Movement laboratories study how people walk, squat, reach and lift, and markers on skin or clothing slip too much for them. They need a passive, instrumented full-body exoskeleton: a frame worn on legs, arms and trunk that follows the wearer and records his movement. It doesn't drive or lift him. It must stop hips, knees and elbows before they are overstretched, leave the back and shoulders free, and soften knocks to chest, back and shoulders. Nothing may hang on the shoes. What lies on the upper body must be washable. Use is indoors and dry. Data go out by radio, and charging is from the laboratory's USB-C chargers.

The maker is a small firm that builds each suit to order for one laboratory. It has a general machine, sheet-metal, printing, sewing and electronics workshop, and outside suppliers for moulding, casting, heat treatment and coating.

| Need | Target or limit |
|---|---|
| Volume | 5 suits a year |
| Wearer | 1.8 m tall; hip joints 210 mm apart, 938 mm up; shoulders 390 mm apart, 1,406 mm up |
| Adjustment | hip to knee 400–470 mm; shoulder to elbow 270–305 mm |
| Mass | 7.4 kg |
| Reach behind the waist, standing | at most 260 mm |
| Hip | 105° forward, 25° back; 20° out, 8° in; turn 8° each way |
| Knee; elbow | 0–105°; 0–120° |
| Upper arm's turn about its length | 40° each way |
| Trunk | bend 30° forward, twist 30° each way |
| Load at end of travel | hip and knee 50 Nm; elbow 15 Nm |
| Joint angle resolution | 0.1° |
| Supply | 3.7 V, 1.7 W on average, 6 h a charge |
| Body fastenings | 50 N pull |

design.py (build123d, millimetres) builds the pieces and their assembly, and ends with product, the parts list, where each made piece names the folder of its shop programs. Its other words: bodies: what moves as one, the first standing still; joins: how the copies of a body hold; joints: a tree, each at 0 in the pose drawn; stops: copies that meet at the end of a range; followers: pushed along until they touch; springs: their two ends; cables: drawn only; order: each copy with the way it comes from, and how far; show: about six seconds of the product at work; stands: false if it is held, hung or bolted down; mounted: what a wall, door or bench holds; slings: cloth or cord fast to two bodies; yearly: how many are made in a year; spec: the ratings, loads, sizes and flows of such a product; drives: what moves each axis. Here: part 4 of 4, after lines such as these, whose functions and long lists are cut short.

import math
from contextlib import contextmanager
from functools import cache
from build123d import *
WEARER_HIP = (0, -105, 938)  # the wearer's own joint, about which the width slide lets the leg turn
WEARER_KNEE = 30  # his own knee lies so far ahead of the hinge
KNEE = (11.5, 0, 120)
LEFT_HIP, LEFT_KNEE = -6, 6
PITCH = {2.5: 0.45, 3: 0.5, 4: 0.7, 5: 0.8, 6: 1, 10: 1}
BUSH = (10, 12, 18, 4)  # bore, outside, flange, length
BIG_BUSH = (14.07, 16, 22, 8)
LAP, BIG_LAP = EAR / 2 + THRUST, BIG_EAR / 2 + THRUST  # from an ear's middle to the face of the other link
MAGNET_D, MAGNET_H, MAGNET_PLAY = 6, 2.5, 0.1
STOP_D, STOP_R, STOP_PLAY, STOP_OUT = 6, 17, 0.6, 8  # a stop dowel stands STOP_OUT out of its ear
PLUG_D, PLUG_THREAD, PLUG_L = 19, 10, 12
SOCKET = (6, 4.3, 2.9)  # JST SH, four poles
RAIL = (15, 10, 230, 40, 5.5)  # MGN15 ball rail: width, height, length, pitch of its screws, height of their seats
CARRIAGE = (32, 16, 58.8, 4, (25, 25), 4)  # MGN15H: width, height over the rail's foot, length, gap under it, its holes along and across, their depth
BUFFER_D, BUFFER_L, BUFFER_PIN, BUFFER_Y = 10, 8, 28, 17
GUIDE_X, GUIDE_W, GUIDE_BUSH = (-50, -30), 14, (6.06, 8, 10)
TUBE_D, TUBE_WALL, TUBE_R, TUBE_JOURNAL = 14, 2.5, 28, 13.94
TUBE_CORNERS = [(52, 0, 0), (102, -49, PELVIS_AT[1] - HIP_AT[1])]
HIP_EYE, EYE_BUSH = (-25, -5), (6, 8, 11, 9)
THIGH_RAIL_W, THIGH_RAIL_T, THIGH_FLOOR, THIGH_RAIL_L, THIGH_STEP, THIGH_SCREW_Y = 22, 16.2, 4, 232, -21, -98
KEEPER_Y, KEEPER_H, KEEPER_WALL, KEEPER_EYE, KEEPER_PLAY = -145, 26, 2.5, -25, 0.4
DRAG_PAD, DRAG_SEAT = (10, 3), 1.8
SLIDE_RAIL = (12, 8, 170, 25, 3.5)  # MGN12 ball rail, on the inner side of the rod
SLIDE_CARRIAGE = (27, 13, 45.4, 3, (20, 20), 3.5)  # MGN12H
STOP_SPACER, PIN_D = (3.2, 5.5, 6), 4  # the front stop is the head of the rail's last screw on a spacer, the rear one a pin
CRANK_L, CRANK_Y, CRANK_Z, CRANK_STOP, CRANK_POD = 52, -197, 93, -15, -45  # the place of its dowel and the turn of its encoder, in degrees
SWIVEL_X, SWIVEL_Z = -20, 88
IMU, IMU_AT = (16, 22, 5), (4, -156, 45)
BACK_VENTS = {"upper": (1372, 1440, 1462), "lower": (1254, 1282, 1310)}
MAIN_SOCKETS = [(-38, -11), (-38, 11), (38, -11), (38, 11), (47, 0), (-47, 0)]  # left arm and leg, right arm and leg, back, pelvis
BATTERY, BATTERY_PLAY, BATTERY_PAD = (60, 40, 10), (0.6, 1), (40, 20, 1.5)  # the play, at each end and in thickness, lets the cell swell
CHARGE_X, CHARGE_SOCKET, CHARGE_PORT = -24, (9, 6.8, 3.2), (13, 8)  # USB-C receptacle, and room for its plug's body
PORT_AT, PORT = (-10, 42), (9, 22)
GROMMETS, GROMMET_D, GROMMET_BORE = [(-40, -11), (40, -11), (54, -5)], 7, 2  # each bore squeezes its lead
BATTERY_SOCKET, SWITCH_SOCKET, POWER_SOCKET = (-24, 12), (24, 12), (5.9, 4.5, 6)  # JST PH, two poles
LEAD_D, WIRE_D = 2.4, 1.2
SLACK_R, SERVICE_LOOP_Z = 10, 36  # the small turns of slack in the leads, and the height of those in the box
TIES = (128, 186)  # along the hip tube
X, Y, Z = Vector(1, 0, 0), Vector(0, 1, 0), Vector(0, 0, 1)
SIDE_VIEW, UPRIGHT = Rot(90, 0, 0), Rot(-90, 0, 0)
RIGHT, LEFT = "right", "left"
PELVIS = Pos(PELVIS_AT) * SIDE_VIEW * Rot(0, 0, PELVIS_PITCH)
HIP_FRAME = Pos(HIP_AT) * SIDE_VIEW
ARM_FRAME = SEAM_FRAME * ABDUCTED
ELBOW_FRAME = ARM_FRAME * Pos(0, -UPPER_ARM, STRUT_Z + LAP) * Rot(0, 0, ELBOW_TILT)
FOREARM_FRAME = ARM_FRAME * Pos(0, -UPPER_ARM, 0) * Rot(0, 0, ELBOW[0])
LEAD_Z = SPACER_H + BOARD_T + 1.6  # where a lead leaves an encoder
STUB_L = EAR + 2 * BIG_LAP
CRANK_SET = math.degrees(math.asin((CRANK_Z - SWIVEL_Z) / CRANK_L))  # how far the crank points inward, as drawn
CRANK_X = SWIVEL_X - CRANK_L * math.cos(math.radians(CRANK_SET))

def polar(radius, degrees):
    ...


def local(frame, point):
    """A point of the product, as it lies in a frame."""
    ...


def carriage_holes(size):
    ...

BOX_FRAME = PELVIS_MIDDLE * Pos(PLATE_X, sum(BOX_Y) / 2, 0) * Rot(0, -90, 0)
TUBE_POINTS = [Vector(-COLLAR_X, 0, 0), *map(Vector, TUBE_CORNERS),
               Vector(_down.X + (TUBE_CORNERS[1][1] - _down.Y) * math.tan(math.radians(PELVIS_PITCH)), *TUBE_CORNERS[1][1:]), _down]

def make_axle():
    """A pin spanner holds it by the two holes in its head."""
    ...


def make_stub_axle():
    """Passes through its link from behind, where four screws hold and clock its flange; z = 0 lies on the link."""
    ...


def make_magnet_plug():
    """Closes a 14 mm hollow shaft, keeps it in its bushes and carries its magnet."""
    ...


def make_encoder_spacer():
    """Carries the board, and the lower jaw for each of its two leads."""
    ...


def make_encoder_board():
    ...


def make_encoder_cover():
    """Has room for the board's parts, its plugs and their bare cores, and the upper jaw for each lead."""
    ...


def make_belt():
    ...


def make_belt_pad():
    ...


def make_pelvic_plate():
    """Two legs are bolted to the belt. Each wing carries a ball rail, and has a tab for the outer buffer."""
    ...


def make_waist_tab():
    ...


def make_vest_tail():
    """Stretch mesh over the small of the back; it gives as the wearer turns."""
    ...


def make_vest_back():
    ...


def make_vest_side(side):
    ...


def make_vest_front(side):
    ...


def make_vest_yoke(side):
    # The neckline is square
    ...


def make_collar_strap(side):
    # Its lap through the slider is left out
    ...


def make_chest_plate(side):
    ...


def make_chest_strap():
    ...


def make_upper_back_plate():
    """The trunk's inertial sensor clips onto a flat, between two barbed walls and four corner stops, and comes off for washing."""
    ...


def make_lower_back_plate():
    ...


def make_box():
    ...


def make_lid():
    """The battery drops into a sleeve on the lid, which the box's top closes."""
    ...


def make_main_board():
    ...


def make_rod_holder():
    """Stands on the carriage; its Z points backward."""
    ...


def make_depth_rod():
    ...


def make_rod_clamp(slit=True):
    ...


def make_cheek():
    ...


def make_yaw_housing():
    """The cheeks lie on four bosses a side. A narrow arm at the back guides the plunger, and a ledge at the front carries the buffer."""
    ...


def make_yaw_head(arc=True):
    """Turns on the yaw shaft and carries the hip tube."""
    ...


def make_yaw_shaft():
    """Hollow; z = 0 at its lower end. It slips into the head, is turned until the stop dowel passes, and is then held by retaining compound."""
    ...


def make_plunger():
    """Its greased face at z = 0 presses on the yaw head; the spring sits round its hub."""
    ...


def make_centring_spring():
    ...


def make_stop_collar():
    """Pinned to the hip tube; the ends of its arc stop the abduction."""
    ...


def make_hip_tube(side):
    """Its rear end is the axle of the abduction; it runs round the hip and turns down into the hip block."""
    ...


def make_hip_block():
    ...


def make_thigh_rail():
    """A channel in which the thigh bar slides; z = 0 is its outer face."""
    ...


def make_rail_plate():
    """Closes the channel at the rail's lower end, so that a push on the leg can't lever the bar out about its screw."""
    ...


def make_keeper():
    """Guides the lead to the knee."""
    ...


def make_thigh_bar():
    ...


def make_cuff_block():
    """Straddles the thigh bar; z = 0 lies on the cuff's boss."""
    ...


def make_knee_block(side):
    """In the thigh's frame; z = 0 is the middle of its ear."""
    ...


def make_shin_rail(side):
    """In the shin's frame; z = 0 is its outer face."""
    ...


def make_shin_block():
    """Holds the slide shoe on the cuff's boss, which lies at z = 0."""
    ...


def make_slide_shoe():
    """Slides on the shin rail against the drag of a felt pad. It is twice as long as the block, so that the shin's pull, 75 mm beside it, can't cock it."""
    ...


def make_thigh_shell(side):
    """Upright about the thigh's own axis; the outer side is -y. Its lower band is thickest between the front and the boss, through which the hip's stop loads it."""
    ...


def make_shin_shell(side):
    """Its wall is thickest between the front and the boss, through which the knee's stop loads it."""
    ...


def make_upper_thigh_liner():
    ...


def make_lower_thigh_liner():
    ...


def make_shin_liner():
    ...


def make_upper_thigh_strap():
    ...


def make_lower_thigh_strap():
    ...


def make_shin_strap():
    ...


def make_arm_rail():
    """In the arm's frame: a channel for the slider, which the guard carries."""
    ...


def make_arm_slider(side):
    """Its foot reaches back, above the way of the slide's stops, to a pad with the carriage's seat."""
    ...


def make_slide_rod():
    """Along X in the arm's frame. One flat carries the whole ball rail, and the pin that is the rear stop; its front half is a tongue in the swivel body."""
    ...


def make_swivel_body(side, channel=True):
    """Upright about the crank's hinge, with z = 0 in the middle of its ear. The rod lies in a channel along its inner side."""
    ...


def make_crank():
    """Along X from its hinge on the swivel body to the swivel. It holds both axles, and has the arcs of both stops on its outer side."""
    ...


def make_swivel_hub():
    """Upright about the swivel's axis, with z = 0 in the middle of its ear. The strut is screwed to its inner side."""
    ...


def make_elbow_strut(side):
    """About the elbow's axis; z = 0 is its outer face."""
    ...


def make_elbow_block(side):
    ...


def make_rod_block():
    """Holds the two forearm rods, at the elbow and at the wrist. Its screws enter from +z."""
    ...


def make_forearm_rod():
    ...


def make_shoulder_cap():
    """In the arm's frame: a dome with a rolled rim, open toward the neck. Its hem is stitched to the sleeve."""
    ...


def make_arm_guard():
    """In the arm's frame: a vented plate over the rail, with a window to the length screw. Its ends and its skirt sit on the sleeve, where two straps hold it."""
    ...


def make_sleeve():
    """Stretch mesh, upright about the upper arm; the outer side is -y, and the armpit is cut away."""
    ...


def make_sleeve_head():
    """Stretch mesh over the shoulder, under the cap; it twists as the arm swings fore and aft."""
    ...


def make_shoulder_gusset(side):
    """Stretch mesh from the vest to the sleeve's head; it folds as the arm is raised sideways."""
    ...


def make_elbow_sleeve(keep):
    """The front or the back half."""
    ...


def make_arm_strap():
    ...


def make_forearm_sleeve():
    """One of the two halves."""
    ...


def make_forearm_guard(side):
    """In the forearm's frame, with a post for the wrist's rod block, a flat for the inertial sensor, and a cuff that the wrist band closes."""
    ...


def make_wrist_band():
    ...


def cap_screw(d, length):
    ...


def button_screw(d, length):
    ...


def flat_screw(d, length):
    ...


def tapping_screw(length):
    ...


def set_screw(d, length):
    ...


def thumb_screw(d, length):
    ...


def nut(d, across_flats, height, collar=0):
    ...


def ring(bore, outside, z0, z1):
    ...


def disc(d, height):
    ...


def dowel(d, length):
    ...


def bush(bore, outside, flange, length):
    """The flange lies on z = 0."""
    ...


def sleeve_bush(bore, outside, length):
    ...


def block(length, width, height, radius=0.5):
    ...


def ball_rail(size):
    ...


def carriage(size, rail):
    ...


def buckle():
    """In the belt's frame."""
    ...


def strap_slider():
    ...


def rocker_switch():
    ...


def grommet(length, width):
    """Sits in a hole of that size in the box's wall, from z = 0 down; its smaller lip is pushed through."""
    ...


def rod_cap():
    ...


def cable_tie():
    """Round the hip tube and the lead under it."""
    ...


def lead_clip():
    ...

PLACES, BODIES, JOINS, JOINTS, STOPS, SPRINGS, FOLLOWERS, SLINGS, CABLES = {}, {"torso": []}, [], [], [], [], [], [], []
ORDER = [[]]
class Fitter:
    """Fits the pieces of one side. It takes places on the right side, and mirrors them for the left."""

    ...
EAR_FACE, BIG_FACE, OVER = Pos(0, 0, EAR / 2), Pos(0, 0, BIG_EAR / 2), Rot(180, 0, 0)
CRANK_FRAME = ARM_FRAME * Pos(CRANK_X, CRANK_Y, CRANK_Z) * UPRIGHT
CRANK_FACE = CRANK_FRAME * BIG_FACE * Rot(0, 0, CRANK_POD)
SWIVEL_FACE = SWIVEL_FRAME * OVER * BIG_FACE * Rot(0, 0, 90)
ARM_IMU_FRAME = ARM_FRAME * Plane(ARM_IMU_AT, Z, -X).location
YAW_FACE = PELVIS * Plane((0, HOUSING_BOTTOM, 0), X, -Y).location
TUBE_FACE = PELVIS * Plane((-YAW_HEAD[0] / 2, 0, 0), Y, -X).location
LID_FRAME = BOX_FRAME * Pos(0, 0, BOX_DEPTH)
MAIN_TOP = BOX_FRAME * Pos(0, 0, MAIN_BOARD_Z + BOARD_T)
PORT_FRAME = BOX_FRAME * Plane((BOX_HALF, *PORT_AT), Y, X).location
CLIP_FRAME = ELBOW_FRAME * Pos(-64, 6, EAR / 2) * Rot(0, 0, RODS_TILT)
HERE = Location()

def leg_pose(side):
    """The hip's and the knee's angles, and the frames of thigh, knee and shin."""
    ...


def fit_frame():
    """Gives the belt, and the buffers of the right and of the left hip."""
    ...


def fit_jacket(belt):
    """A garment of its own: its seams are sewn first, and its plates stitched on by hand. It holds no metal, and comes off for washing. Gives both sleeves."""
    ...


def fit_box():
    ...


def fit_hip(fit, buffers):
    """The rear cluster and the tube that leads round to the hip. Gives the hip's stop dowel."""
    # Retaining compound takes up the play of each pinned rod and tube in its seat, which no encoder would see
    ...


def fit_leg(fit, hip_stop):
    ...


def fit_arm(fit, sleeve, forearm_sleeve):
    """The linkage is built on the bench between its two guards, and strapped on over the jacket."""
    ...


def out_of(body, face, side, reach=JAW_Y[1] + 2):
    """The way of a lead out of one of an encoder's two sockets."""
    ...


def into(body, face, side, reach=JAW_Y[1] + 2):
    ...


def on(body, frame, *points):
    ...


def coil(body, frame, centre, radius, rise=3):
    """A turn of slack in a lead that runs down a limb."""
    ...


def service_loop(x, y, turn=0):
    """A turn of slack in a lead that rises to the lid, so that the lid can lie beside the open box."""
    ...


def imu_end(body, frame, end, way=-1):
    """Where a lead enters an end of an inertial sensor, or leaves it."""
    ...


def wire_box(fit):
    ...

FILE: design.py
def wire_arm(fit):
    elbow = ELBOW_FRAME * EAR_FACE
    fit.lead(*on("torso", MAIN_TOP, ((*MAIN_SOCKETS[2], SOCKET[1]), Z)), *service_loop(*MAIN_SOCKETS[2]),
             *on("torso", LID_FRAME, ((*GROMMETS[1], -3), Z), ((*GROMMETS[1], 6), Z), ((44, -6, 34), (0.1, 1, 0.6)), ((50, 26, 34), (0.1, 0.6, -1)), ((54, 38, -14), (0.1, 0.6, -1))),
             *on("chest", HERE, ((-184, -70, 1260), Z), ((-176, -58, 1354), Z), ((-188, -66, BACK_VENTS["upper"][0]), (-1, -0.6, 0.2)), ((-193, -96, 1390), (0.4, -1, 0.5)),
                 ((-150, -146, 1404), (1, -0.7, 0))),
             *coil("shoulder", ARM_FRAME * Rot(0, -90, 0), (-14, -8, 80), 24, -4), *on("upper arm", ARM_FRAME, ((-68, -42, 11), (0.6, -1, 0))), imu_end("upper arm", ARM_IMU_FRAME, 1), finish="#a82a34 rubber")
    fit.lead(imu_end("upper arm", ARM_IMU_FRAME, -1, 1), *on("upper arm", ARM_FRAME, ((-58, -104, 30), (0.1, -0.6, 1))), *coil("upper arm", ARM_FRAME, (-62, -132, 66), 16, 4),
             *on("swivel", CRANK_FACE, ((3, 36, 22), (-0.2, 0, -1))), *into("swivel", CRANK_FACE, 1))
    fit.lead(*out_of("swivel", CRANK_FACE, -1), *on("swivel", CRANK_FRAME, ((-25, -28, 5), (0.1, -0.1, -1))), *coil("swivel", CRANK_FRAME * SIDE_VIEW, (-33, -16, 29), SLACK_R),
             *on("crank", CRANK_FRAME, ((-8, -26, -44), (0.7, 0.2, -1))), *into("elbow link", SWIVEL_FACE, 1))
    fit.lead(*out_of("elbow link", SWIVEL_FACE, -1), *on("elbow link", ARM_FRAME, ((20, -244, 100), (0, 0.6, 1)), ((9, -234, 115), -X), ((-4, -250, 104), (0, -0.7, -1))), *into("forearm", elbow, 1))
    fit.lead(*out_of("forearm", elbow, -1), *on("forearm", elbow, ((-12, -33, LEAD_Z), -X), ((-36, -4, LEAD_Z), (-0.5, 1, 0)), ((-60, 27, LEAD_Z), (-1, 0.1, 0))),
             *on("forearm", CLIP_FRAME, ((0, 8, 7.5), -Y), ((0, -6, 7.5), -Y), ((0, -33, 9.5), -Y)),
             *on("forearm", FOREARM_FRAME, ((-14, -96, 58), (0.4, -1, -0.3))), *on("forearm", FOREARM_FRAME * Pos(IMU_AT), ((0, IMU[1] / 2, IMU[2] / 2), -Y)))


def wire_leg(fit):
    _, _, thigh, knee_frame, _ = leg_pose(fit.side)
    under_tube = (TUBE_CORNERS[1][1] - (TUBE_D + LEAD_D) / 2 - 0.2, TUBE_CORNERS[1][2])
    fit.lead(*on("torso", MAIN_TOP, ((*MAIN_SOCKETS[3], SOCKET[1]), Z)), *on("torso", BOX_FRAME, ((50, 3, 37), (1, -0.8, 0.7))), *on("torso", PORT_FRAME, ((0, 0, -7), Z), ((0, 0, 4), Z)),
             *on("cluster", PELVIS, ((0, 84, 50), (-1, -0.3, 0.4))), *coil("cluster", PELVIS, (-38, 36, 54), SLACK_R, -3), *into("yaw head", TUBE_FACE, -1), finish="#b9bab6 rubber")
    fit.lead(*out_of("yaw head", TUBE_FACE, 1), *on("cluster", PELVIS, ((-12, -60, -38), (0.2, -1, 0))), *into("cluster", YAW_FACE, -1))
    fit.lead(*out_of("cluster", YAW_FACE, 1), *coil("cluster", PELVIS * Rot(180, 0, 0), (10, 74, -38), SLACK_R, -3),
             *on("hip tube", PELVIS, ((66, -44, 46), (0.7, -0.3, 0.6)), ((98, -59, 76), (1, 0, 0.7)), *[((x, *under_tube), X) for x in TIES]),
             *on("hip tube", HIP_FRAME, ((-38, 50, -8), (-0.2, -1, -0.1)), ((-44, 8, -9), -Y), ((-33, -5, -10), X), ((*HIP_EYE, -2), Z), ((*HIP_EYE, 8), Z), ((-25, 12, 21), Y), ((-11, 33, 21), X)),
             *into("hip tube", HIP_FRAME * BIG_FACE, 1))
    eye = [((KEEPER_EYE, KEEPER_Y + s * (KEEPER_H / 2 + 1), -BIG_LAP - THIGH_RAIL_T / 2), -Y) for s in (1, -1)]
    fit.lead(*out_of("hip tube", HIP_FRAME * BIG_FACE, -1), *coil("thigh rail", thigh, (-8, -66, 4), 14, -3), *on("thigh rail", thigh, *eye),
             *on("thigh", thigh, ((-24, -248, 2), -Y), ((-30, -380, 4), -Y)),
             *into("thigh", knee_frame * BIG_FACE, 1))


def fit_all():
    # The magnet plugs, and the screws in metal that set nothing, go in with medium threadlocker, which the joins leave out
    belt, buffers = fit_frame()
    fit_box()
    wire_box(Fitter())
    for fit, ends in zip((Fitter(RIGHT), Fitter(LEFT)), buffers):
        fit_leg(fit, fit_hip(fit, ends))
        wire_leg(fit)
    for fit, sleeves in zip((Fitter(RIGHT), Fitter(LEFT)), fit_jacket(belt)):
        fit_arm(fit, *sleeves)
        wire_arm(fit)


fit_all()


def copies(name, shape):
    return [place * shape for place in PLACES[name]]


if __name__ == "__main__":
    assembly = Compound(children=[
        *copies("Pelvic plate", make_pelvic_plate()),  # Pelvic plate
        *copies("Belt", make_belt()),  # Belt
        *copies("Belt pad", make_belt_pad()),  # Belt pad
        *copies("Waist tab", make_waist_tab()),  # Waist tab
        *copies("Vest tail", make_vest_tail()),  # Vest tail
        *copies("Vest back", make_vest_back()),  # Vest back
        *copies("Vest side right", make_vest_side(RIGHT)),  # Vest side right
        *copies("Vest side left", make_vest_side(LEFT)),  # Vest side left
        *copies("Vest front right", make_vest_front(RIGHT)),  # Vest front right
        *copies("Vest front left", make_vest_front(LEFT)),  # Vest front left
        *copies("Vest yoke right", make_vest_yoke(RIGHT)),  # Vest yoke right
        *copies("Vest yoke left", make_vest_yoke(LEFT)),  # Vest yoke left
        *copies("Chest plate right", make_chest_plate(RIGHT)),  # Chest plate right
        *copies("Chest plate left", make_chest_plate(LEFT)),  # Chest plate left
        *copies("Collar strap right", make_collar_strap(RIGHT)),  # Collar strap right
        *copies("Collar strap left", make_collar_strap(LEFT)),  # Collar strap left
        *copies("Chest strap", make_chest_strap()),  # Chest strap
        *copies("Upper back plate", make_upper_back_plate()),  # Upper back plate
        *copies("Lower back plate", make_lower_back_plate()),  # Lower back plate
        *copies("Box", make_box()),  # Box
        *copies("Lid", make_lid()),  # Lid
        *copies("Main board", make_main_board()),  # Main board
        *copies("Axle", make_axle()),  # Axle
        *copies("Stub axle", make_stub_axle()),  # Stub axle
        *copies("Magnet plug", make_magnet_plug()),  # Magnet plug
        *copies("Encoder spacer", make_encoder_spacer()),  # Encoder spacer
        *copies("Encoder cover", make_encoder_cover()),  # Encoder cover
        *copies("Black encoder spacer", make_encoder_spacer()),  # Black encoder spacer
        *copies("Black encoder cover", make_encoder_cover()),  # Black encoder cover
        *copies("Encoder board", make_encoder_board()),  # Encoder board
        *copies("Rod holder", make_rod_holder()),  # Rod holder
        *copies("Depth rod", make_depth_rod()),  # Depth rod
        *copies("Rod clamp", make_rod_clamp()),  # Rod clamp
        *copies("Cheek", make_cheek()),  # Cheek
        *copies("Yaw housing", make_yaw_housing()),  # Yaw housing
        *copies("Yaw head", make_yaw_head()),  # Yaw head
        *copies("Yaw shaft", make_yaw_shaft()),  # Yaw shaft
        *copies("Plunger", make_plunger()),  # Plunger
        *copies("Centring spring", make_centring_spring()),  # Centring spring
        *copies("Stop collar", make_stop_collar()),  # Stop collar
        *copies("Hip tube right", make_hip_tube(RIGHT)),  # Hip tube right
        *copies("Hip tube left", make_hip_tube(LEFT)),  # Hip tube left
        *copies("Hip block", make_hip_block()),  # Hip block
        *copies("Thigh rail", make_thigh_rail()),  # Thigh rail
        *copies("Rail plate", make_rail_plate()),  # Rail plate
        *copies("Keeper", make_keeper()),  # Keeper
        *copies("Thigh bar", make_thigh_bar()),  # Thigh bar
        *copies("Cuff block", make_cuff_block()),  # Cuff block
        *copies("Knee block right", make_knee_block(RIGHT)),  # Knee block right
        *copies("Knee block left", make_knee_block(LEFT)),  # Knee block left
        *copies("Shin rail right", make_shin_rail(RIGHT)),  # Shin rail right
        *copies("Shin rail left", make_shin_rail(LEFT)),  # Shin rail left
        *copies("Shin block", make_shin_block()),  # Shin block
        *copies("Slide shoe", make_slide_shoe()),  # Slide shoe
        *copies("Thigh shell right", make_thigh_shell(RIGHT)),  # Thigh shell right
        *copies("Thigh shell left", make_thigh_shell(LEFT)),  # Thigh shell left
        *copies("Shin shell right", make_shin_shell(RIGHT)),  # Shin shell right
        *copies("Shin shell left", make_shin_shell(LEFT)),  # Shin shell left
        *copies("Upper thigh liner", make_upper_thigh_liner()),  # Upper thigh liner
        *copies("Lower thigh liner", make_lower_thigh_liner()),  # Lower thigh liner
        *copies("Shin liner", make_shin_liner()),  # Shin liner
        *copies("Upper thigh strap", make_upper_thigh_strap()),  # Upper thigh strap
        *copies("Lower thigh strap", make_lower_thigh_strap()),  # Lower thigh strap
        *copies("Shin strap", make_shin_strap()),  # Shin strap
        *copies("Arm rail", make_arm_rail()),  # Arm rail
        *copies("Arm slider right", make_arm_slider(RIGHT)),  # Arm slider right
        *copies("Arm slider left", make_arm_slider(LEFT)),  # Arm slider left
        *copies("Slide rod", make_slide_rod()),  # Slide rod
        *copies("Swivel body right", make_swivel_body(RIGHT)),  # Swivel body right
        *copies("Swivel body left", make_swivel_body(LEFT)),  # Swivel body left
        *copies("Crank", make_crank()),  # Crank
        *copies("Swivel hub", make_swivel_hub()),  # Swivel hub
        *copies("Elbow strut right", make_elbow_strut(RIGHT)),  # Elbow strut right
        *copies("Elbow strut left", make_elbow_strut(LEFT)),  # Elbow strut left
        *copies("Elbow block right", make_elbow_block(RIGHT)),  # Elbow block right
        *copies("Elbow block left", make_elbow_block(LEFT)),  # Elbow block left
        *copies("Rod block", make_rod_block()),  # Rod block
        *copies("Forearm rod", make_forearm_rod()),  # Forearm rod
        *copies("Shoulder cap", make_shoulder_cap()),  # Shoulder cap
        *copies("Arm guard", make_arm_guard()),  # Arm guard
        *copies("Sleeve", make_sleeve()),  # Sleeve
        *copies("Sleeve head", make_sleeve_head()),  # Sleeve head
        *copies("Shoulder gusset right", make_shoulder_gusset(RIGHT)),  # Shoulder gusset right
        *copies("Shoulder gusset left", make_shoulder_gusset(LEFT)),  # Shoulder gusset left
        *copies("Elbow sleeve front", make_elbow_sleeve(Keep.TOP)),  # Elbow sleeve front
        *copies("Elbow sleeve back", make_elbow_sleeve(Keep.BOTTOM)),  # Elbow sleeve back
        *copies("Arm strap", make_arm_strap()),  # Arm strap
        *copies("Forearm sleeve", make_forearm_sleeve()),  # Forearm sleeve
        *copies("Forearm guard right", make_forearm_guard(RIGHT)),  # Forearm guard right
        *copies("Forearm guard left", make_forearm_guard(LEFT)),  # Forearm guard left
        *copies("Wrist band", make_wrist_band()),  # Wrist band
        *copies("Bush", bush(*BUSH)),  # Bush
        *copies("Big bush", bush(*BIG_BUSH)),  # Big bush
        *copies("Guide bush", sleeve_bush(*GUIDE_BUSH)),  # Guide bush
        *copies("Magnet", disc(MAGNET_D, MAGNET_H)),  # Magnet
        *copies("Sensor socket", block(*SOCKET)),  # Sensor socket
        *copies("Limb socket", block(SOCKET[0], SOCKET[2], SOCKET[1])),  # Limb socket
        *copies("Ball rail", ball_rail(RAIL)),  # Ball rail
        *copies("Carriage", carriage(CARRIAGE, RAIL)),  # Carriage
        *copies("Slide rail", ball_rail(SLIDE_RAIL)),  # Slide rail
        *copies("Slide carriage", carriage(SLIDE_CARRIAGE, SLIDE_RAIL)),  # Slide carriage
        *copies("Buffer", ring(STOP_D, BUFFER_D, 0, BUFFER_L)),  # Buffer
        *copies("Stop spacer", ring(*STOP_SPACER[:2], 0, STOP_SPACER[2])),  # Stop spacer
        *copies("Buckle", buckle()),  # Buckle
        *copies("Strap slider", strap_slider()),  # Strap slider
        *copies("Switch", rocker_switch()),  # Switch
        *copies("Battery", block(*BATTERY, 2)),  # Battery
        *copies("Side grommet", grommet(*PORT)),  # Side grommet
        *copies("Grommet", grommet(GROMMET_D, GROMMET_D)),  # Grommet
        *copies("Rod cap", rod_cap()),  # Rod cap
        *copies("Lead clip", lead_clip()),  # Lead clip
        *copies("Drag pad", disc(*DRAG_PAD)),  # Drag pad
        *copies("Eye bush", bush(*EYE_BUSH)),  # Eye bush
        *copies("Charge socket", block(*CHARGE_SOCKET)),  # Charge socket
        *copies("Battery pad", block(*BATTERY_PAD, 2)),  # Battery pad
        *copies("Cable tie", cable_tie()),  # Cable tie
        *copies("Power socket", block(*POWER_SOCKET)),  # Power socket
        *copies("Inertial sensor", block(*IMU, 2)),  # Inertial sensor
        *copies("Black inertial sensor", block(*IMU, 2)),  # Black inertial sensor
        *copies("Thumb screw", thumb_screw(5, 12)),  # Thumb screw
        *copies("Washer M5", ring(5.3, 10, 0, 1)),  # Washer M5
        *copies("Washer M4", ring(4.3, 9, 0, 0.8)),  # Washer M4
        *copies("Lock nut M5", nut(5, 8, 4.7, 1.5)),  # Lock nut M5
        *copies("Insert M4", ring(4, 5, -6, 0)),  # Insert M4
        *copies("Button screw M2.5x8", button_screw(2.5, 8)),  # Button screw M2.5x8
        *copies("Button screw M3x6", button_screw(3, 6)),  # Button screw M3x6
        *copies("Button screw M4x10", button_screw(4, 10)),  # Button screw M4x10
        *copies("Button screw M4x8", button_screw(4, 8)),  # Button screw M4x8
        *copies("Button screw M5x10", button_screw(5, 10)),  # Button screw M5x10
        *copies("Button screw M5x16", button_screw(5, 16)),  # Button screw M5x16
        *copies("Cap screw M2.5x14", cap_screw(2.5, 14)),  # Cap screw M2.5x14
        *copies("Cap screw M2.5x16", cap_screw(2.5, 16)),  # Cap screw M2.5x16
        *copies("Cap screw M3x10", cap_screw(3, 10)),  # Cap screw M3x10
        *copies("Cap screw M3x20", cap_screw(3, 20)),  # Cap screw M3x20
        *copies("Cap screw M3x25", cap_screw(3, 25)),  # Cap screw M3x25
        *copies("Cap screw M4x8", cap_screw(4, 8)),  # Cap screw M4x8
        *copies("Cap screw M5x22", cap_screw(5, 22)),  # Cap screw M5x22
        *copies("Dowel 4x22", dowel(4, 22)),  # Dowel 4x22
        *copies("Dowel 4x24", dowel(4, 24)),  # Dowel 4x24
        *copies("Dowel 4x26", dowel(4, 26)),  # Dowel 4x26
        *copies("Dowel 4x40", dowel(4, 40)),  # Dowel 4x40
        *copies("Dowel 6x16", dowel(6, 16)),  # Dowel 6x16
        *copies("Dowel 6x28", dowel(6, 28)),  # Dowel 6x28
        *copies("Dowel 6x30", dowel(6, 30)),  # Dowel 6x30
        *copies("Dowel 6x60", dowel(6, 60)),  # Dowel 6x60
        *copies("Flat screw M3x6", flat_screw(3, 6)),  # Flat screw M3x6
        *copies("Flat screw M3x10", flat_screw(3, 10)),  # Flat screw M3x10
        *copies("Flat screw M4x20", flat_screw(4, 20)),  # Flat screw M4x20
        *copies("Flat screw M5x12", flat_screw(5, 12)),  # Flat screw M5x12
        *copies("Flat screw M5x16", flat_screw(5, 16)),  # Flat screw M5x16
        *copies("Set screw M4x4", set_screw(4, 4)),  # Set screw M4x4
        *copies("Tapping screw 2.9x16", tapping_screw(16)),  # Tapping screw 2.9x16
        *copies("Tapping screw 2.9x19", tapping_screw(19)),  # Tapping screw 2.9x19
        *copies("Tapping screw 2.9x9.5", tapping_screw(9.5)),  # Tapping screw 2.9x9.5
    ])

ALU, ALU_7075, ACETAL = "aluminium 6061-T6", "aluminium 7075-T6", "acetal (POM)"
STEEL = "alloy steel 42CrMo4"
BRIGHT, BLACK_METAL, HARD_COAT, PALE_GOLD = "aluminium", "#1e1e20 anodised aluminium", "#85858f anodised aluminium", "#e2d9b8 anodised aluminium"
BLACK, ARMOUR, GREY = "#1b1b1d plastic", "#303034 plastic", "#b9bab6 plastic"
CLOTH, MESH, PALE = "#19181a fabric", "#363434 fabric", "#d2cec2 fabric"
STANDARDS = {"Cap screw": "ISO4762", "Button screw": "ISO7380", "Flat screw": "ISO10642", "Set screw": "ISO4026", "Tapping screw": "TAPPING"}
DOWELS = {name: [int(size) for size in name.split()[1].split("x")] for name in PLACES if name.startswith("Dowel")}
PLUG_THREADS = {"magnet_plug": (True, Vector(), -Z), "yaw_shaft": (False, Vector(), Z), "stub_axle": (False, Z * STUB_L, -Z),
                "hip_tube_right": (False, TUBE_POINTS[0], X), "hip_tube_left": (False, TUBE_POINTS[0], X)}


def made(folder, material, finish):
    threads = [{"male": male, "d": PLUG_THREAD, "pitch": PITCH[PLUG_THREAD], "from": list(start), "to": list(start + way * PLUG_L)}
               for name, (male, start, way) in PLUG_THREADS.items() if name == folder]
    return {"folder": folder, "material": material, "finish": finish, **({"threads": threads} if threads else {})}


def bought(name, material, finish, grams, **more):
    return {"bought": name, "material": material, "finish": finish, "grams": grams, **more}


def carriage_threads(size):
    return [{"male": False, "d": 3, "pitch": PITCH[3], "from": [x, y, size[1]], "to": [x, y, size[1] - size[5]]} for x, y in carriage_holes(size)]


def pose(seconds, **angles):
    pairs = {joint.replace("_", " "): a if isinstance(a, tuple) else (a, a) for joint, a in angles.items()}
    return {"move": {Fitter(side).named(joint): round(a, 1) for joint, pair in pairs.items() for side, a in zip((RIGHT, LEFT), pair)}, "seconds": seconds}


def legs_spread(abduction, rotation):
    """The width slide keeps the leg on the wearer's hip."""
    hip = local(PELVIS, WEARER_HIP)
    return dict(hip_abduction=abduction, hip_rotation=rotation, hip_width=hip.Z - hip.rotate(Axis.X, -abduction).rotate(Axis.Y, -rotation).Z)


def arms_turned(inward):
    """Slide and crank carry the swivel round the wearer's arm, so that the elbow stays on his own."""
    swivel = Vector(SWIVEL_X, 0, SWIVEL_Z).rotate(Axis.Y, inward)
    crank = math.degrees(math.asin((CRANK_Z - swivel.Z) / CRANK_L))
    return dict(arm_slide=swivel.X - polar(CRANK_L, crank)[0] - CRANK_X, arm_crank=crank - CRANK_SET, arm_rotation=inward - crank + CRANK_SET)


def knees_bent(right, left):
    """The shin cuff slides toward the hinge as the wearer's own knee bends."""
    slides = [polar(WEARER_KNEE, drawn + bend)[1] - polar(WEARER_KNEE, drawn)[1] for drawn, bend in ((KNEE[0], right), (LEFT_KNEE, left))]
    return dict(knee=(right, left), shin_slide=tuple(slides))


product = {
    "name": "Instrumented full-body exoskeleton",
    "yearly": 5,
    "pieces": {
        "Pelvic plate": made("pelvic_plate", ALU_7075, BRIGHT),
        "Belt": made("belt", "fabric", CLOTH),
        "Belt pad": made("belt_pad", "foam", CLOTH),
        "Waist tab": made("waist_tab", "fabric", CLOTH),
        "Vest tail": made("vest_tail", "fabric", CLOTH),
        "Vest back": made("vest_back", "fabric", CLOTH),
        "Vest side right": made("vest_side_right", "fabric", CLOTH),
        "Vest side left": made("vest_side_left", "fabric", CLOTH),
        "Vest front right": made("vest_front_right", "fabric", CLOTH),
        "Vest front left": made("vest_front_left", "fabric", CLOTH),
        "Vest yoke right": made("vest_yoke_right", "fabric", CLOTH),
        "Vest yoke left": made("vest_yoke_left", "fabric", CLOTH),
        "Chest plate right": made("chest_plate_right", "PA12", ARMOUR),
        "Chest plate left": made("chest_plate_left", "PA12", ARMOUR),
        "Collar strap right": made("collar_strap_right", "fabric", CLOTH),
        "Collar strap left": made("collar_strap_left", "fabric", CLOTH),
        "Chest strap": made("chest_strap", "fabric", CLOTH),
        "Upper back plate": made("upper_back_plate", "PA12", BLACK),
        "Lower back plate": made("lower_back_plate", "PA12", BLACK),
        "Box": made("box", "PA12", GREY),
        "Lid": made("lid", "PA12", GREY),
        "Main board": made("main_board", "FR4", "green plastic"),
        "Axle": made("axle", ALU_7075, HARD_COAT),

        "Stub axle": made("stub_axle", ALU_7075, HARD_COAT),
        "Magnet plug": made("magnet_plug", ALU_7075, BRIGHT),
        "Encoder spacer": made("encoder_spacer", "PA12", GREY),
        "Encoder cover": made("encoder_cover", "PA12", GREY),
        "Black encoder spacer": made("encoder_spacer", "PA12", BLACK),
        "Black encoder cover": made("encoder_cover", "PA12", BLACK),
        "Encoder board": made("encoder_board", "FR4", "green plastic"),
        "Rod holder": made("rod_holder", ALU_7075, BRIGHT),
        "Depth rod": made("depth_rod", ALU_7075, BLACK_METAL),
        "Rod clamp": made("rod_clamp", ALU_7075, BRIGHT),
        "Cheek": made("cheek", ALU_7075, BRIGHT),
        "Yaw housing": made("yaw_housing", ALU, BRIGHT),
        "Yaw head": made("yaw_head", ALU_7075, BRIGHT),
        "Yaw shaft": made("yaw_shaft", STEEL, "nickel"),
        "Plunger": made("plunger", "brass C360", "brass"),
        "Centring spring": made("centring_spring", "spring steel", "steel"),
        "Stop collar": made("stop_collar", ALU_7075, BRIGHT),
        "Hip tube right": made("hip_tube_right", STEEL, "nickel"),
        "Hip tube left": made("hip_tube_left", STEEL, "nickel"),
        "Hip block": made("hip_block", ALU_7075, BRIGHT),
        "Thigh rail": made("thigh_rail", ALU_7075, BRIGHT),
        "Rail plate": made("rail_plate", ALU_7075, BRIGHT),
        "Keeper": made("keeper", "PA12", BLACK),
        "Thigh bar": made("thigh_bar", ALU_7075, BRIGHT),
        "Cuff block": made("cuff_block", ALU, BRIGHT),
        "Knee block right": made("knee_block_right", ALU_7075, BRIGHT),
        "Knee block left": made("knee_block_left", ALU_7075, BRIGHT),
        "Shin rail right": made("shin_rail_right", ALU_7075, HARD_COAT),
        "Shin rail left": made("shin_rail_left", ALU_7075, HARD_COAT),
        "Shin block": made("shin_block", ALU, HARD_COAT),
        "Slide shoe": made("slide_shoe", ACETAL, BLACK),
        "Thigh shell right": made("thigh_shell_right", "PA12", BLACK),
        "Thigh shell left": made("thigh_shell_left", "PA12", BLACK),
        "Shin shell right": made("shin_shell_right", "PA12", BLACK),
        "Shin shell left": made("shin_shell_left", "PA12", BLACK),
        "Upper thigh liner": made("upper_thigh_liner", "foam", PALE),
        "Lower thigh liner": made("lower_thigh_liner", "foam", PALE),
        "Shin liner": made("shin_liner", "foam", PALE),
        "Upper thigh strap": made("upper_thigh_strap", "fabric", CLOTH),
        "Lower thigh strap": made("lower_thigh_strap", "fabric", CLOTH),
        "Shin strap": made("shin_strap", "fabric", CLOTH),
        "Arm rail": made("arm_rail", ALU, BRIGHT),
        "Arm slider right": made("arm_slider_right", ALU_7075, BLACK_METAL),
        "Arm slider left": made("arm_slider_left", ALU_7075, BLACK_METAL),
        "Slide rod": made("slide_rod", ALU_7075, PALE_GOLD),
        "Swivel body right": made("swivel_body_right", ALU, BRIGHT),
        "Swivel body left": made("swivel_body_left", ALU, BRIGHT),
        "Crank": made("crank", ALU_7075, BLACK_METAL),
        "Swivel hub": made("swivel_hub", ALU, BLACK_METAL),
        "Elbow strut right": made("elbow_strut_right", ALU_7075, BRIGHT),
        "Elbow strut left": made("elbow_strut_left", ALU_7075, BRIGHT),
        "Elbow block right": made("elbow_block_right", ALU, BRIGHT),
        "Elbow block left": made("elbow_block_left", ALU, BRIGHT),
        "Rod block": made("rod_block", ALU, BRIGHT),
        "Forearm rod": made("forearm_rod", ALU_7075, HARD_COAT),
        "Shoulder cap": made("shoulder_cap", "PA12", ARMOUR),
        "Arm guard": made("arm_guard", "PA12", BLACK),
        "Sleeve": made("sleeve", "fabric", CLOTH),
        "Sleeve head": made("sleeve_head", "fabric", CLOTH),
        "Shoulder gusset right": made("shoulder_gusset_right", "fabric", CLOTH),
        "Shoulder gusset left": made("shoulder_gusset_left", "fabric", CLOTH),
        "Elbow sleeve front": made("elbow_sleeve_front", "fabric", MESH),
        "Elbow sleeve back": made("elbow_sleeve_back", "fabric", MESH),
        "Arm strap": made("arm_strap", "fabric", CLOTH),
        "Forearm sleeve": made("forearm_sleeve", "fabric", MESH),
        "Forearm guard right": made("forearm_guard_right", "PA12", BLACK),
        "Forearm guard left": made("forearm_guard_left", "PA12", BLACK),
        "Wrist band": made("wrist_band", "fabric", CLOTH),
        "Bush": bought("flanged plain bush 10 x 12 x 4, iglidur G", "PA6-GF30", "dark grey plastic", 0.4),
        "Big bush": bought("flanged plain bush 14 x 16 x 8, iglidur G", "PA6-GF30", "dark grey plastic", 0.9),
        "Guide bush": bought("plain sleeve bush 6 x 8 x 10, iglidur G", "PA6-GF30", "dark grey plastic", 0.3),
        "Eye bush": bought("nylon shoulder bush 6 x 8 x 8, flange 11 x 1", "PA6", "dark grey plastic", 0.3),
        **{name: bought(f"hardened dowel pin ISO 8734 {d} x {length}", "bearing steel 100Cr6", "steel", round(0.0061 * d * d * length, 1)) for name, (d, length) in DOWELS.items()},
        "Magnet": {"bought": "MAGNET 6x2.5"},  # NdFeB, magnetised across its diameter and not along it
        "Sensor socket": bought("JST SH socket SM04B, 4 poles, keyed", "PA6", "white plastic", 0.1),
        "Limb socket": bought("JST SH socket BM04B, 4 poles, keyed", "PA6", "white plastic", 0.1),
        "Power socket": bought("JST PH socket B2B, 2 poles, keyed", "PA6", "white plastic", 0.2),
        "Charge socket": bought("USB-C receptacle USB4125, 6 poles", "stainless steel 304", "stainless steel", 0.6),
        "Ball rail": bought("miniature linear guide MGN15H, 230 long", "stainless steel 420", "steel", 244),
        "Carriage": bought("miniature linear guide MGN15H, 230 long", "stainless steel 420", "steel", 92, threads=carriage_threads(CARRIAGE)),
        "Slide rail": bought("miniature linear guide MGN12H, 170 long", "stainless steel 420", "steel", 110),
        "Slide carriage": bought("miniature linear guide MGN12H, 170 long", "stainless steel 420", "steel", 54, threads=carriage_threads(SLIDE_CARRIAGE)),
        "Buffer": bought("rubber buffer sleeve 6 x 10 x 8, 90 Shore A", "rubber", "black rubber", 0.5),
        "Stop spacer": bought("round spacer 3.2 x 5.5 x 6", "stainless steel 303", "stainless steel", 0.8),
        "Buckle": bought("side-release buckle with a ladder lock, for 50 mm webbing", ACETAL, BLACK, 28),
        "Strap slider": bought("tri-glide slider for 25 mm webbing", ACETAL, ARMOUR, 2.5),
        "Switch": {"bought": "SWITCH rocker", "finish": BLACK},
        "Battery": bought("lithium polymer battery 104060, 3.7 V 3 Ah, with protection and thermistor", "PET", "#3a62a8 plastic", 55),
        "Battery pad": bought("self-adhesive foam pad 40 x 20 x 1.5", "foam", PALE, 0.1),
        "Side grommet": bought("oblong cable grommet 22 x 9, split, bore 2", "rubber", "black rubber", 2),  # each grommet grips its lead, and relieves the plugs
        "Grommet": bought("split cable grommet 7 x 2 for a 2 mm wall", "rubber", "black rubber", 0.5),
        "Rod cap": bought("ribbed end plug for 20 x 3 tube", "LDPE", BLACK, 2),
        "Lead clip": bought("self-adhesive cable clip", "PA6", "#b8303a plastic", 1),
        "Drag pad": bought("felt disc 10 x 3", "felt", PALE, 0.1),
        "Cable tie": bought("cable tie 100 x 2.5", "PA6", BLACK, 0.2),
        "Inertial sensor": bought("I2C inertial sensor module, address 0x69, potted, 3.3 V 5 mA, with a keyed JST SH socket of 4 poles at each end", "PC", "#1f8a86 plastic", 3),
        "Black inertial sensor": bought("I2C inertial sensor module, address 0x68, potted, 3.3 V 5 mA, with a keyed JST SH socket of 4 poles at each end", "PC", BLACK, 3),
        "Thumb screw": bought("knurled thumb screw DIN 464 M5x12", "stainless steel 303", "stainless steel", 15,
                              threads=[{"male": True, "d": 5, "pitch": 0.8, "from": [0, 0, 0], "to": [0, 0, -12]}]),
        "Washer M4": {"bought": "ISO7089 M4"},
        "Washer M5": {"bought": "ISO7089 M5"},
        "Lock nut M5": {"bought": "ISO7040 M5"},
        "Insert M4": {"bought": "INSERT M4x6"},
        # Cap screws are of grade 12.9, button and countersunk ones of 10.9
        **{name: {"bought": f"{STANDARDS[kind]} {size}"} for name in PLACES for kind, _, size in [name.rpartition(" ")] if kind in STANDARDS},
    },
    "bodies": BODIES,
    "joins": JOINS,
    "joints": JOINTS,
    "stops": STOPS,
    "followers": FOLLOWERS,
    "springs": SPRINGS,
    "slings": SLINGS,
    "drives": [],  # the wearer moves every joint
    # Supply: the 3.7 V battery feeds the main board through a 1.1 A resettable fuse and the rocker switch; a 2 A step-down converter gives the 3.3 V rail,
    # and stays fully on as the cell runs low. A USB-C socket under the box charges it at 0.3 A through the same fuse, with the switch off.
    # 3.3 V, 0.59 A at most: radio module 350 mA while it sends (120 mA on average), fourteen encoders 15 mA each, six inertial sensors 5 mA each.
    # Each limb has a chain of four-core leads (3.3 V, ground, SDA, SCL) on its own channel of the main board's I2C switch, plugged from encoder to encoder;
    # two solder links and the bits burnt into its chip give each encoder its address. The sensors on back and pelvis share a fifth channel.
    # Of the two inertial sensors on a channel, the black one (upper arm, back) answers at 0x68 and the teal one (wrist, pelvis) at 0x69.
    # Leg: side grommet, hip abduction, hip rotation, hip, knee. Arm: lid grommet, upper arm's inertial sensor, crank, swivel, elbow, wrist's inertial sensor.
    # The plugs at the leads' ends aren't drawn
    "cables": CABLES,
    "order": ORDER[0],
    "show": [pose(0.7, hip=(32, -18), shoulder=(-28, 28), shoulder_abduction=8, elbow=(0, 25), **knees_bent(5, 25)),
             pose(0.7, hip=(-18, 32), shoulder=(28, -28), elbow=(25, 0), **knees_bent(25, 5)),
             pose(0.9, hip=85, trunk_bend=25, shoulder=84, elbow=30, **knees_bent(90, 90), **legs_spread(8, 0)),
             pose(0.9, hip=0, trunk_bend=0, shoulder=130, elbow=10, **knees_bent(0, 0), **legs_spread(0, 0)),
             pose(0.6, trunk_twist=30, shoulder=60, shoulder_abduction=30, elbow=50),
             pose(0.8, trunk_twist=-30),
             pose(0.7, trunk_twist=0, shoulder=0, shoulder_abduction=77, elbow=70, **legs_spread(10, 6), **arms_turned(-20)),
             pose(0.4, **arms_turned(-44)),
             pose(0.4, **arms_turned(-20)),
             pose(0.4, shoulder_abduction=60, **legs_spread(16, 3), **arms_turned(10)),
             pose(0.4, shoulder_abduction=45, **legs_spread(22, 0), **arms_turned(40)),
             pose(0.8, shoulder_abduction=0, elbow=0, **legs_spread(0, 0), **arms_turned(0))],
    "stands": False,
    "mounted": ["Belt pad-1"],  # nothing is bolted down: the wearer carries it by belt, vest and cuffs
    "spec": {"grams": 7400, "volts": 3.7, "watts": 1.7, "run_hours": 6,
             "loads": [{"joint": f"{side} {joint}", "newton_metres": 50} for side in (RIGHT, LEFT) for joint in ("hip", "knee")]},
}
